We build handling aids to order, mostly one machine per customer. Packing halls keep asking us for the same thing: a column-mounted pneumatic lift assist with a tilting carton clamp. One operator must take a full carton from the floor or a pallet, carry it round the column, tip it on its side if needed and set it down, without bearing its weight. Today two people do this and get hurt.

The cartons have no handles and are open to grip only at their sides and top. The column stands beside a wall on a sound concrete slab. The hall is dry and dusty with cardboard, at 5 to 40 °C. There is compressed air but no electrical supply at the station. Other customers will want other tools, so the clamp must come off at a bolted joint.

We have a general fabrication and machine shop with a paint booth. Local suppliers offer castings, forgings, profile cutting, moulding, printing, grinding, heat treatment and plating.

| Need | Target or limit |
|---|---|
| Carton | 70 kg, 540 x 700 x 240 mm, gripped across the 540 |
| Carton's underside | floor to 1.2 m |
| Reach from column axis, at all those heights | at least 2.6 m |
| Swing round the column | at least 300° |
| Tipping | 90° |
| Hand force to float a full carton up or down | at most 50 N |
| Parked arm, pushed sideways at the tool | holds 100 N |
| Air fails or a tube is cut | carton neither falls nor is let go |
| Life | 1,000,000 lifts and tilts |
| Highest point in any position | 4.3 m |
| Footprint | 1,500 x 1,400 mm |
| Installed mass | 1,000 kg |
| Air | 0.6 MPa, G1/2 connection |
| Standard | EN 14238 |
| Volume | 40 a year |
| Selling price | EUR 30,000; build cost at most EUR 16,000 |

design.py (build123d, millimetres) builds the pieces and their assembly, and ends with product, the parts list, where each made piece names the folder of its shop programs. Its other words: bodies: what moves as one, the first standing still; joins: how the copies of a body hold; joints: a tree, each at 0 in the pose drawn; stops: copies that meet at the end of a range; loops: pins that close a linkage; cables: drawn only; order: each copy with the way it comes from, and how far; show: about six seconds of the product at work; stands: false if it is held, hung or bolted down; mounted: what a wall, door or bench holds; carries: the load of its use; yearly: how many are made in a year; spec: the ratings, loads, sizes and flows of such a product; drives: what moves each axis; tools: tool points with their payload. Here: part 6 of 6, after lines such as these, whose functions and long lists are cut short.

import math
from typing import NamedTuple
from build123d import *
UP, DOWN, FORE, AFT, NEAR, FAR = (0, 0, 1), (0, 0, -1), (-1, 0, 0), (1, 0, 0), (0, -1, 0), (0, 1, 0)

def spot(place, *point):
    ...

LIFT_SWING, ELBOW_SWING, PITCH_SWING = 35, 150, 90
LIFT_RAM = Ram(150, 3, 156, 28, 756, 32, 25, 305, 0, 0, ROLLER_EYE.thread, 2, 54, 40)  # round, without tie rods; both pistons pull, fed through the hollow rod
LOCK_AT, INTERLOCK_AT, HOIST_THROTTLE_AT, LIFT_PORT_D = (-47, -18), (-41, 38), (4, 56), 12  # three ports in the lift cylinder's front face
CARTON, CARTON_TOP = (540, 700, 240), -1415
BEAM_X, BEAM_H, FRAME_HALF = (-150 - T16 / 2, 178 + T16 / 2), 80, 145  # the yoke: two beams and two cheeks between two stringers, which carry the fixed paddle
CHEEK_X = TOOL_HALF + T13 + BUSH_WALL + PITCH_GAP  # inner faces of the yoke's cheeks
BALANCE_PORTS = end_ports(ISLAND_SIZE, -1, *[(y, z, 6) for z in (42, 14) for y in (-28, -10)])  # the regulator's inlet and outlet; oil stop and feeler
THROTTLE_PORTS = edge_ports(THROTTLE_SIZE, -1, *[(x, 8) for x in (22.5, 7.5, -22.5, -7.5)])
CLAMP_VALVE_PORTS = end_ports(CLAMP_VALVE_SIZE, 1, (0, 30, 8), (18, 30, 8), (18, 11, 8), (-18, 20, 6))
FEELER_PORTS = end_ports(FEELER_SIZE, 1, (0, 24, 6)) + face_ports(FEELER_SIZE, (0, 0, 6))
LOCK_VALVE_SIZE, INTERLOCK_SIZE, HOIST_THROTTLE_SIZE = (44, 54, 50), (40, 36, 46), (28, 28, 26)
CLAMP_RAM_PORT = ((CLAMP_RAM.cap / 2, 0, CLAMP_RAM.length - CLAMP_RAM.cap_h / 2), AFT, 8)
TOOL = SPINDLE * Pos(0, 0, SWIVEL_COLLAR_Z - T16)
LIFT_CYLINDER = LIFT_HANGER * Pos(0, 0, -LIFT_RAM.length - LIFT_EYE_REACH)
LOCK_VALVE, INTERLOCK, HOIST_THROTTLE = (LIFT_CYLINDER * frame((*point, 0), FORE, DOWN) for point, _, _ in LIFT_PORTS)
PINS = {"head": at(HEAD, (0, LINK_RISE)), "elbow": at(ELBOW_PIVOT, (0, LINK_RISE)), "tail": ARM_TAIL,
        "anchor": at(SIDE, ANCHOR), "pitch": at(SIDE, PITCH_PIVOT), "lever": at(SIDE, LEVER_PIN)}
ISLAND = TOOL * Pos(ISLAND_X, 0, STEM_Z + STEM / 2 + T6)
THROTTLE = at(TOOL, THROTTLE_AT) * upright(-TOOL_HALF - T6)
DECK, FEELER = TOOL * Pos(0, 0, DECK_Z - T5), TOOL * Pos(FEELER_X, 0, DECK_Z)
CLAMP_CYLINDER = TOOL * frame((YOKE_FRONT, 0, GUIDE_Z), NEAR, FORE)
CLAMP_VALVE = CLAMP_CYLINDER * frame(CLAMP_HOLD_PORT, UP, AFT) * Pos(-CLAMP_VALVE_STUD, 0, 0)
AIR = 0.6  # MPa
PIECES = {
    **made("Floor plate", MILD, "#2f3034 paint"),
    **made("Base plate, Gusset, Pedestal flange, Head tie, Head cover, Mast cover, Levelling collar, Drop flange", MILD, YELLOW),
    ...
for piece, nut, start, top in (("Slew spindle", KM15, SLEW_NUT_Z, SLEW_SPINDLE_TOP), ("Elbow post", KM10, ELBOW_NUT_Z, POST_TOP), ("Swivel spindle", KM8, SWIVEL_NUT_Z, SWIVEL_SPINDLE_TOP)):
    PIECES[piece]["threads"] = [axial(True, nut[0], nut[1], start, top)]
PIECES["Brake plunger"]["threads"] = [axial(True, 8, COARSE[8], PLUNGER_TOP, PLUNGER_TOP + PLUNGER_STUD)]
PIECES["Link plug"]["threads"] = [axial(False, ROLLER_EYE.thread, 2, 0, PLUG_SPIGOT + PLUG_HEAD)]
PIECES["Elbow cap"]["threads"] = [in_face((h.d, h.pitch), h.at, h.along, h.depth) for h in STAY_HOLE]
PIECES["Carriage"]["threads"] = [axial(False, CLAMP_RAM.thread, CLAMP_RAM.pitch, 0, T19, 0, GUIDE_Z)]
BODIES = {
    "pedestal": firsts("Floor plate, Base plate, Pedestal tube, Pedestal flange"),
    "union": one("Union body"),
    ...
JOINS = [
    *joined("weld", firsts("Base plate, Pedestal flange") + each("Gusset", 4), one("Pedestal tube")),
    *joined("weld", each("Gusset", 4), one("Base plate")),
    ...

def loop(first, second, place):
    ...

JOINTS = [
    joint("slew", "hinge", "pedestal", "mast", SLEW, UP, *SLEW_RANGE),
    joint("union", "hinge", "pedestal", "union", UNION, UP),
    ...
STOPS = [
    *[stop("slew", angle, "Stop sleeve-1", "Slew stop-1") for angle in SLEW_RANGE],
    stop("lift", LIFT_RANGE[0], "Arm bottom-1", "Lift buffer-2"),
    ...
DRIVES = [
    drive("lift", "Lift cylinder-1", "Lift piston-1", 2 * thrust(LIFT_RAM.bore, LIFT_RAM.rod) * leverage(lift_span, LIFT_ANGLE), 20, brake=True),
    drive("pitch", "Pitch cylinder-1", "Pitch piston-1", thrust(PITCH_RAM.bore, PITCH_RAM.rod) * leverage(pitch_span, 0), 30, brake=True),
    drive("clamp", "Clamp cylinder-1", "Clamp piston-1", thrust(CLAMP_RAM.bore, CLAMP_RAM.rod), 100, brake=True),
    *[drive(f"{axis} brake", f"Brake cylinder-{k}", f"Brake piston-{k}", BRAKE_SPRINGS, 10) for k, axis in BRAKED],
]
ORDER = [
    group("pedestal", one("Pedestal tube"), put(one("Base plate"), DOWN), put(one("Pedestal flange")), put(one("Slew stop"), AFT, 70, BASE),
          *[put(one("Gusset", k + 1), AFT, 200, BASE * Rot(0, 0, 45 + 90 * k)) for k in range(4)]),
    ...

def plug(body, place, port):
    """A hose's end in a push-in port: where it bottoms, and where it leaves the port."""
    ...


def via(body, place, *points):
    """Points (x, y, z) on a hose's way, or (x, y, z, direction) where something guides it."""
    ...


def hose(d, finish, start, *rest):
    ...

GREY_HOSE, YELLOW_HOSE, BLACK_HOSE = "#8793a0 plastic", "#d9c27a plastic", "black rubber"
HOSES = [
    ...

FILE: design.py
    *[hose(8, YELLOW_HOSE, plug("tool column", THROTTLE, THROTTLE_PORTS[2 + k]), via("tool column", TOOL, (-96 + 18 * k, -84 - 8 * k, -800), (-215 + 20 * k, -60, -1010), (-250 + 20 * k, -50 - 14 * k, -1190), (-195 + 10 * k, -55 - 14 * k, -1290 - 6 * k)),
           via("yoke", TOOL, (-CHEEK_X, -62 - 10 * k, -1240 - 16 * k, AFT), (20 - 14 * k, -68 - 6 * k, -1300 - 16 * k)), plug("yoke", CLAMP_VALVE, CLAMP_VALVE_PORTS[k])) for k in (0, 1)],
    hose(8, YELLOW_HOSE, plug("yoke", CLAMP_VALVE, CLAMP_VALVE_PORTS[2]), via("yoke", TOOL, (30, -88, -1378), (16, -90, -1375)), plug("yoke", CLAMP_CYLINDER, CLAMP_RAM_PORT)),
    hose(6, YELLOW_HOSE, plug("yoke", CLAMP_VALVE, CLAMP_VALVE_PORTS[3]), via("yoke", TOOL, (0, -56, -1346, FORE), (BEAM_X[0], -4, -1370)), plug("yoke", FEELER, FEELER_PORTS[0])),
    hose(6, YELLOW_HOSE, plug("yoke", FEELER, FEELER_PORTS[1]), via("yoke", TOOL, (-215, 10, -1280)), via("tool column", TOOL, (-205, 45, -1150), (-90, 75, -1062), (20, 80, -1052), (120, 45, -1046)),
         plug("tool column", ISLAND, BALANCE_PORTS[3])),
]

product = {
    "name": "Floor-column pneumatic lift assist with a tilting carton clamp",
    "yearly": 40,
    "pieces": PIECES,
    "bodies": BODIES,
    "joins": JOINS,
    "joints": JOINTS,
    "stops": STOPS,
    "loops": [loop("upper link", "elbow", PINS["elbow"]), loop("lift rod", "main arm", PINS["tail"]), loop("pitch rod", "yoke", PINS["lever"])],
    "drives": DRIVES,
    "tools": [{"on": "Deck-1", "at": list(spot(TOOL, 0, 0, CARTON_TOP - CARTON[2] / 2)), "payload_kg": 70}],
    "cables": HOSES,
    "order": ORDER,
    "show": [{"move": {"lift": -18, "elbow": -20}, "seconds": 1.1},
             {"move": {"clamp": 60}, "seconds": 0.5},
             {"move": {"clamp": 0}, "seconds": 0.5},
             {"move": {"lift": 20, "slew": 30, "union": 30, "elbow": 35, "swivel": -50}, "seconds": 1.8},
             {"move": {"pitch": PITCH_SWING, "slew": 45, "union": 45, "elbow": 55}, "seconds": 1.4},
             {"move": {"pitch": 0, "lift": 0, "slew": 0, "union": 0, "elbow": 0, "swivel": 0}, "seconds": 1.8}],
    "carries": [{"on": ["Deck-1"], "newtons": 690}],
    "spec": {"grams": 799500, "mates": [["Air unit-1", "G1/2"]],
             "flows": [{"of": "air", "bar": 10 * AIR, "in": list(spot(LOCK_VALVE, 0, 0, LOCK_VALVE_SIZE[2] - 5)), "out": list(spot(LIFT_CYLINDER, *LOCK_AT, LIFT_RAM.cap_h + 20)), "bore": 10}]},
    "stands": False,
    "mounted": ["Floor plate-1"],
}
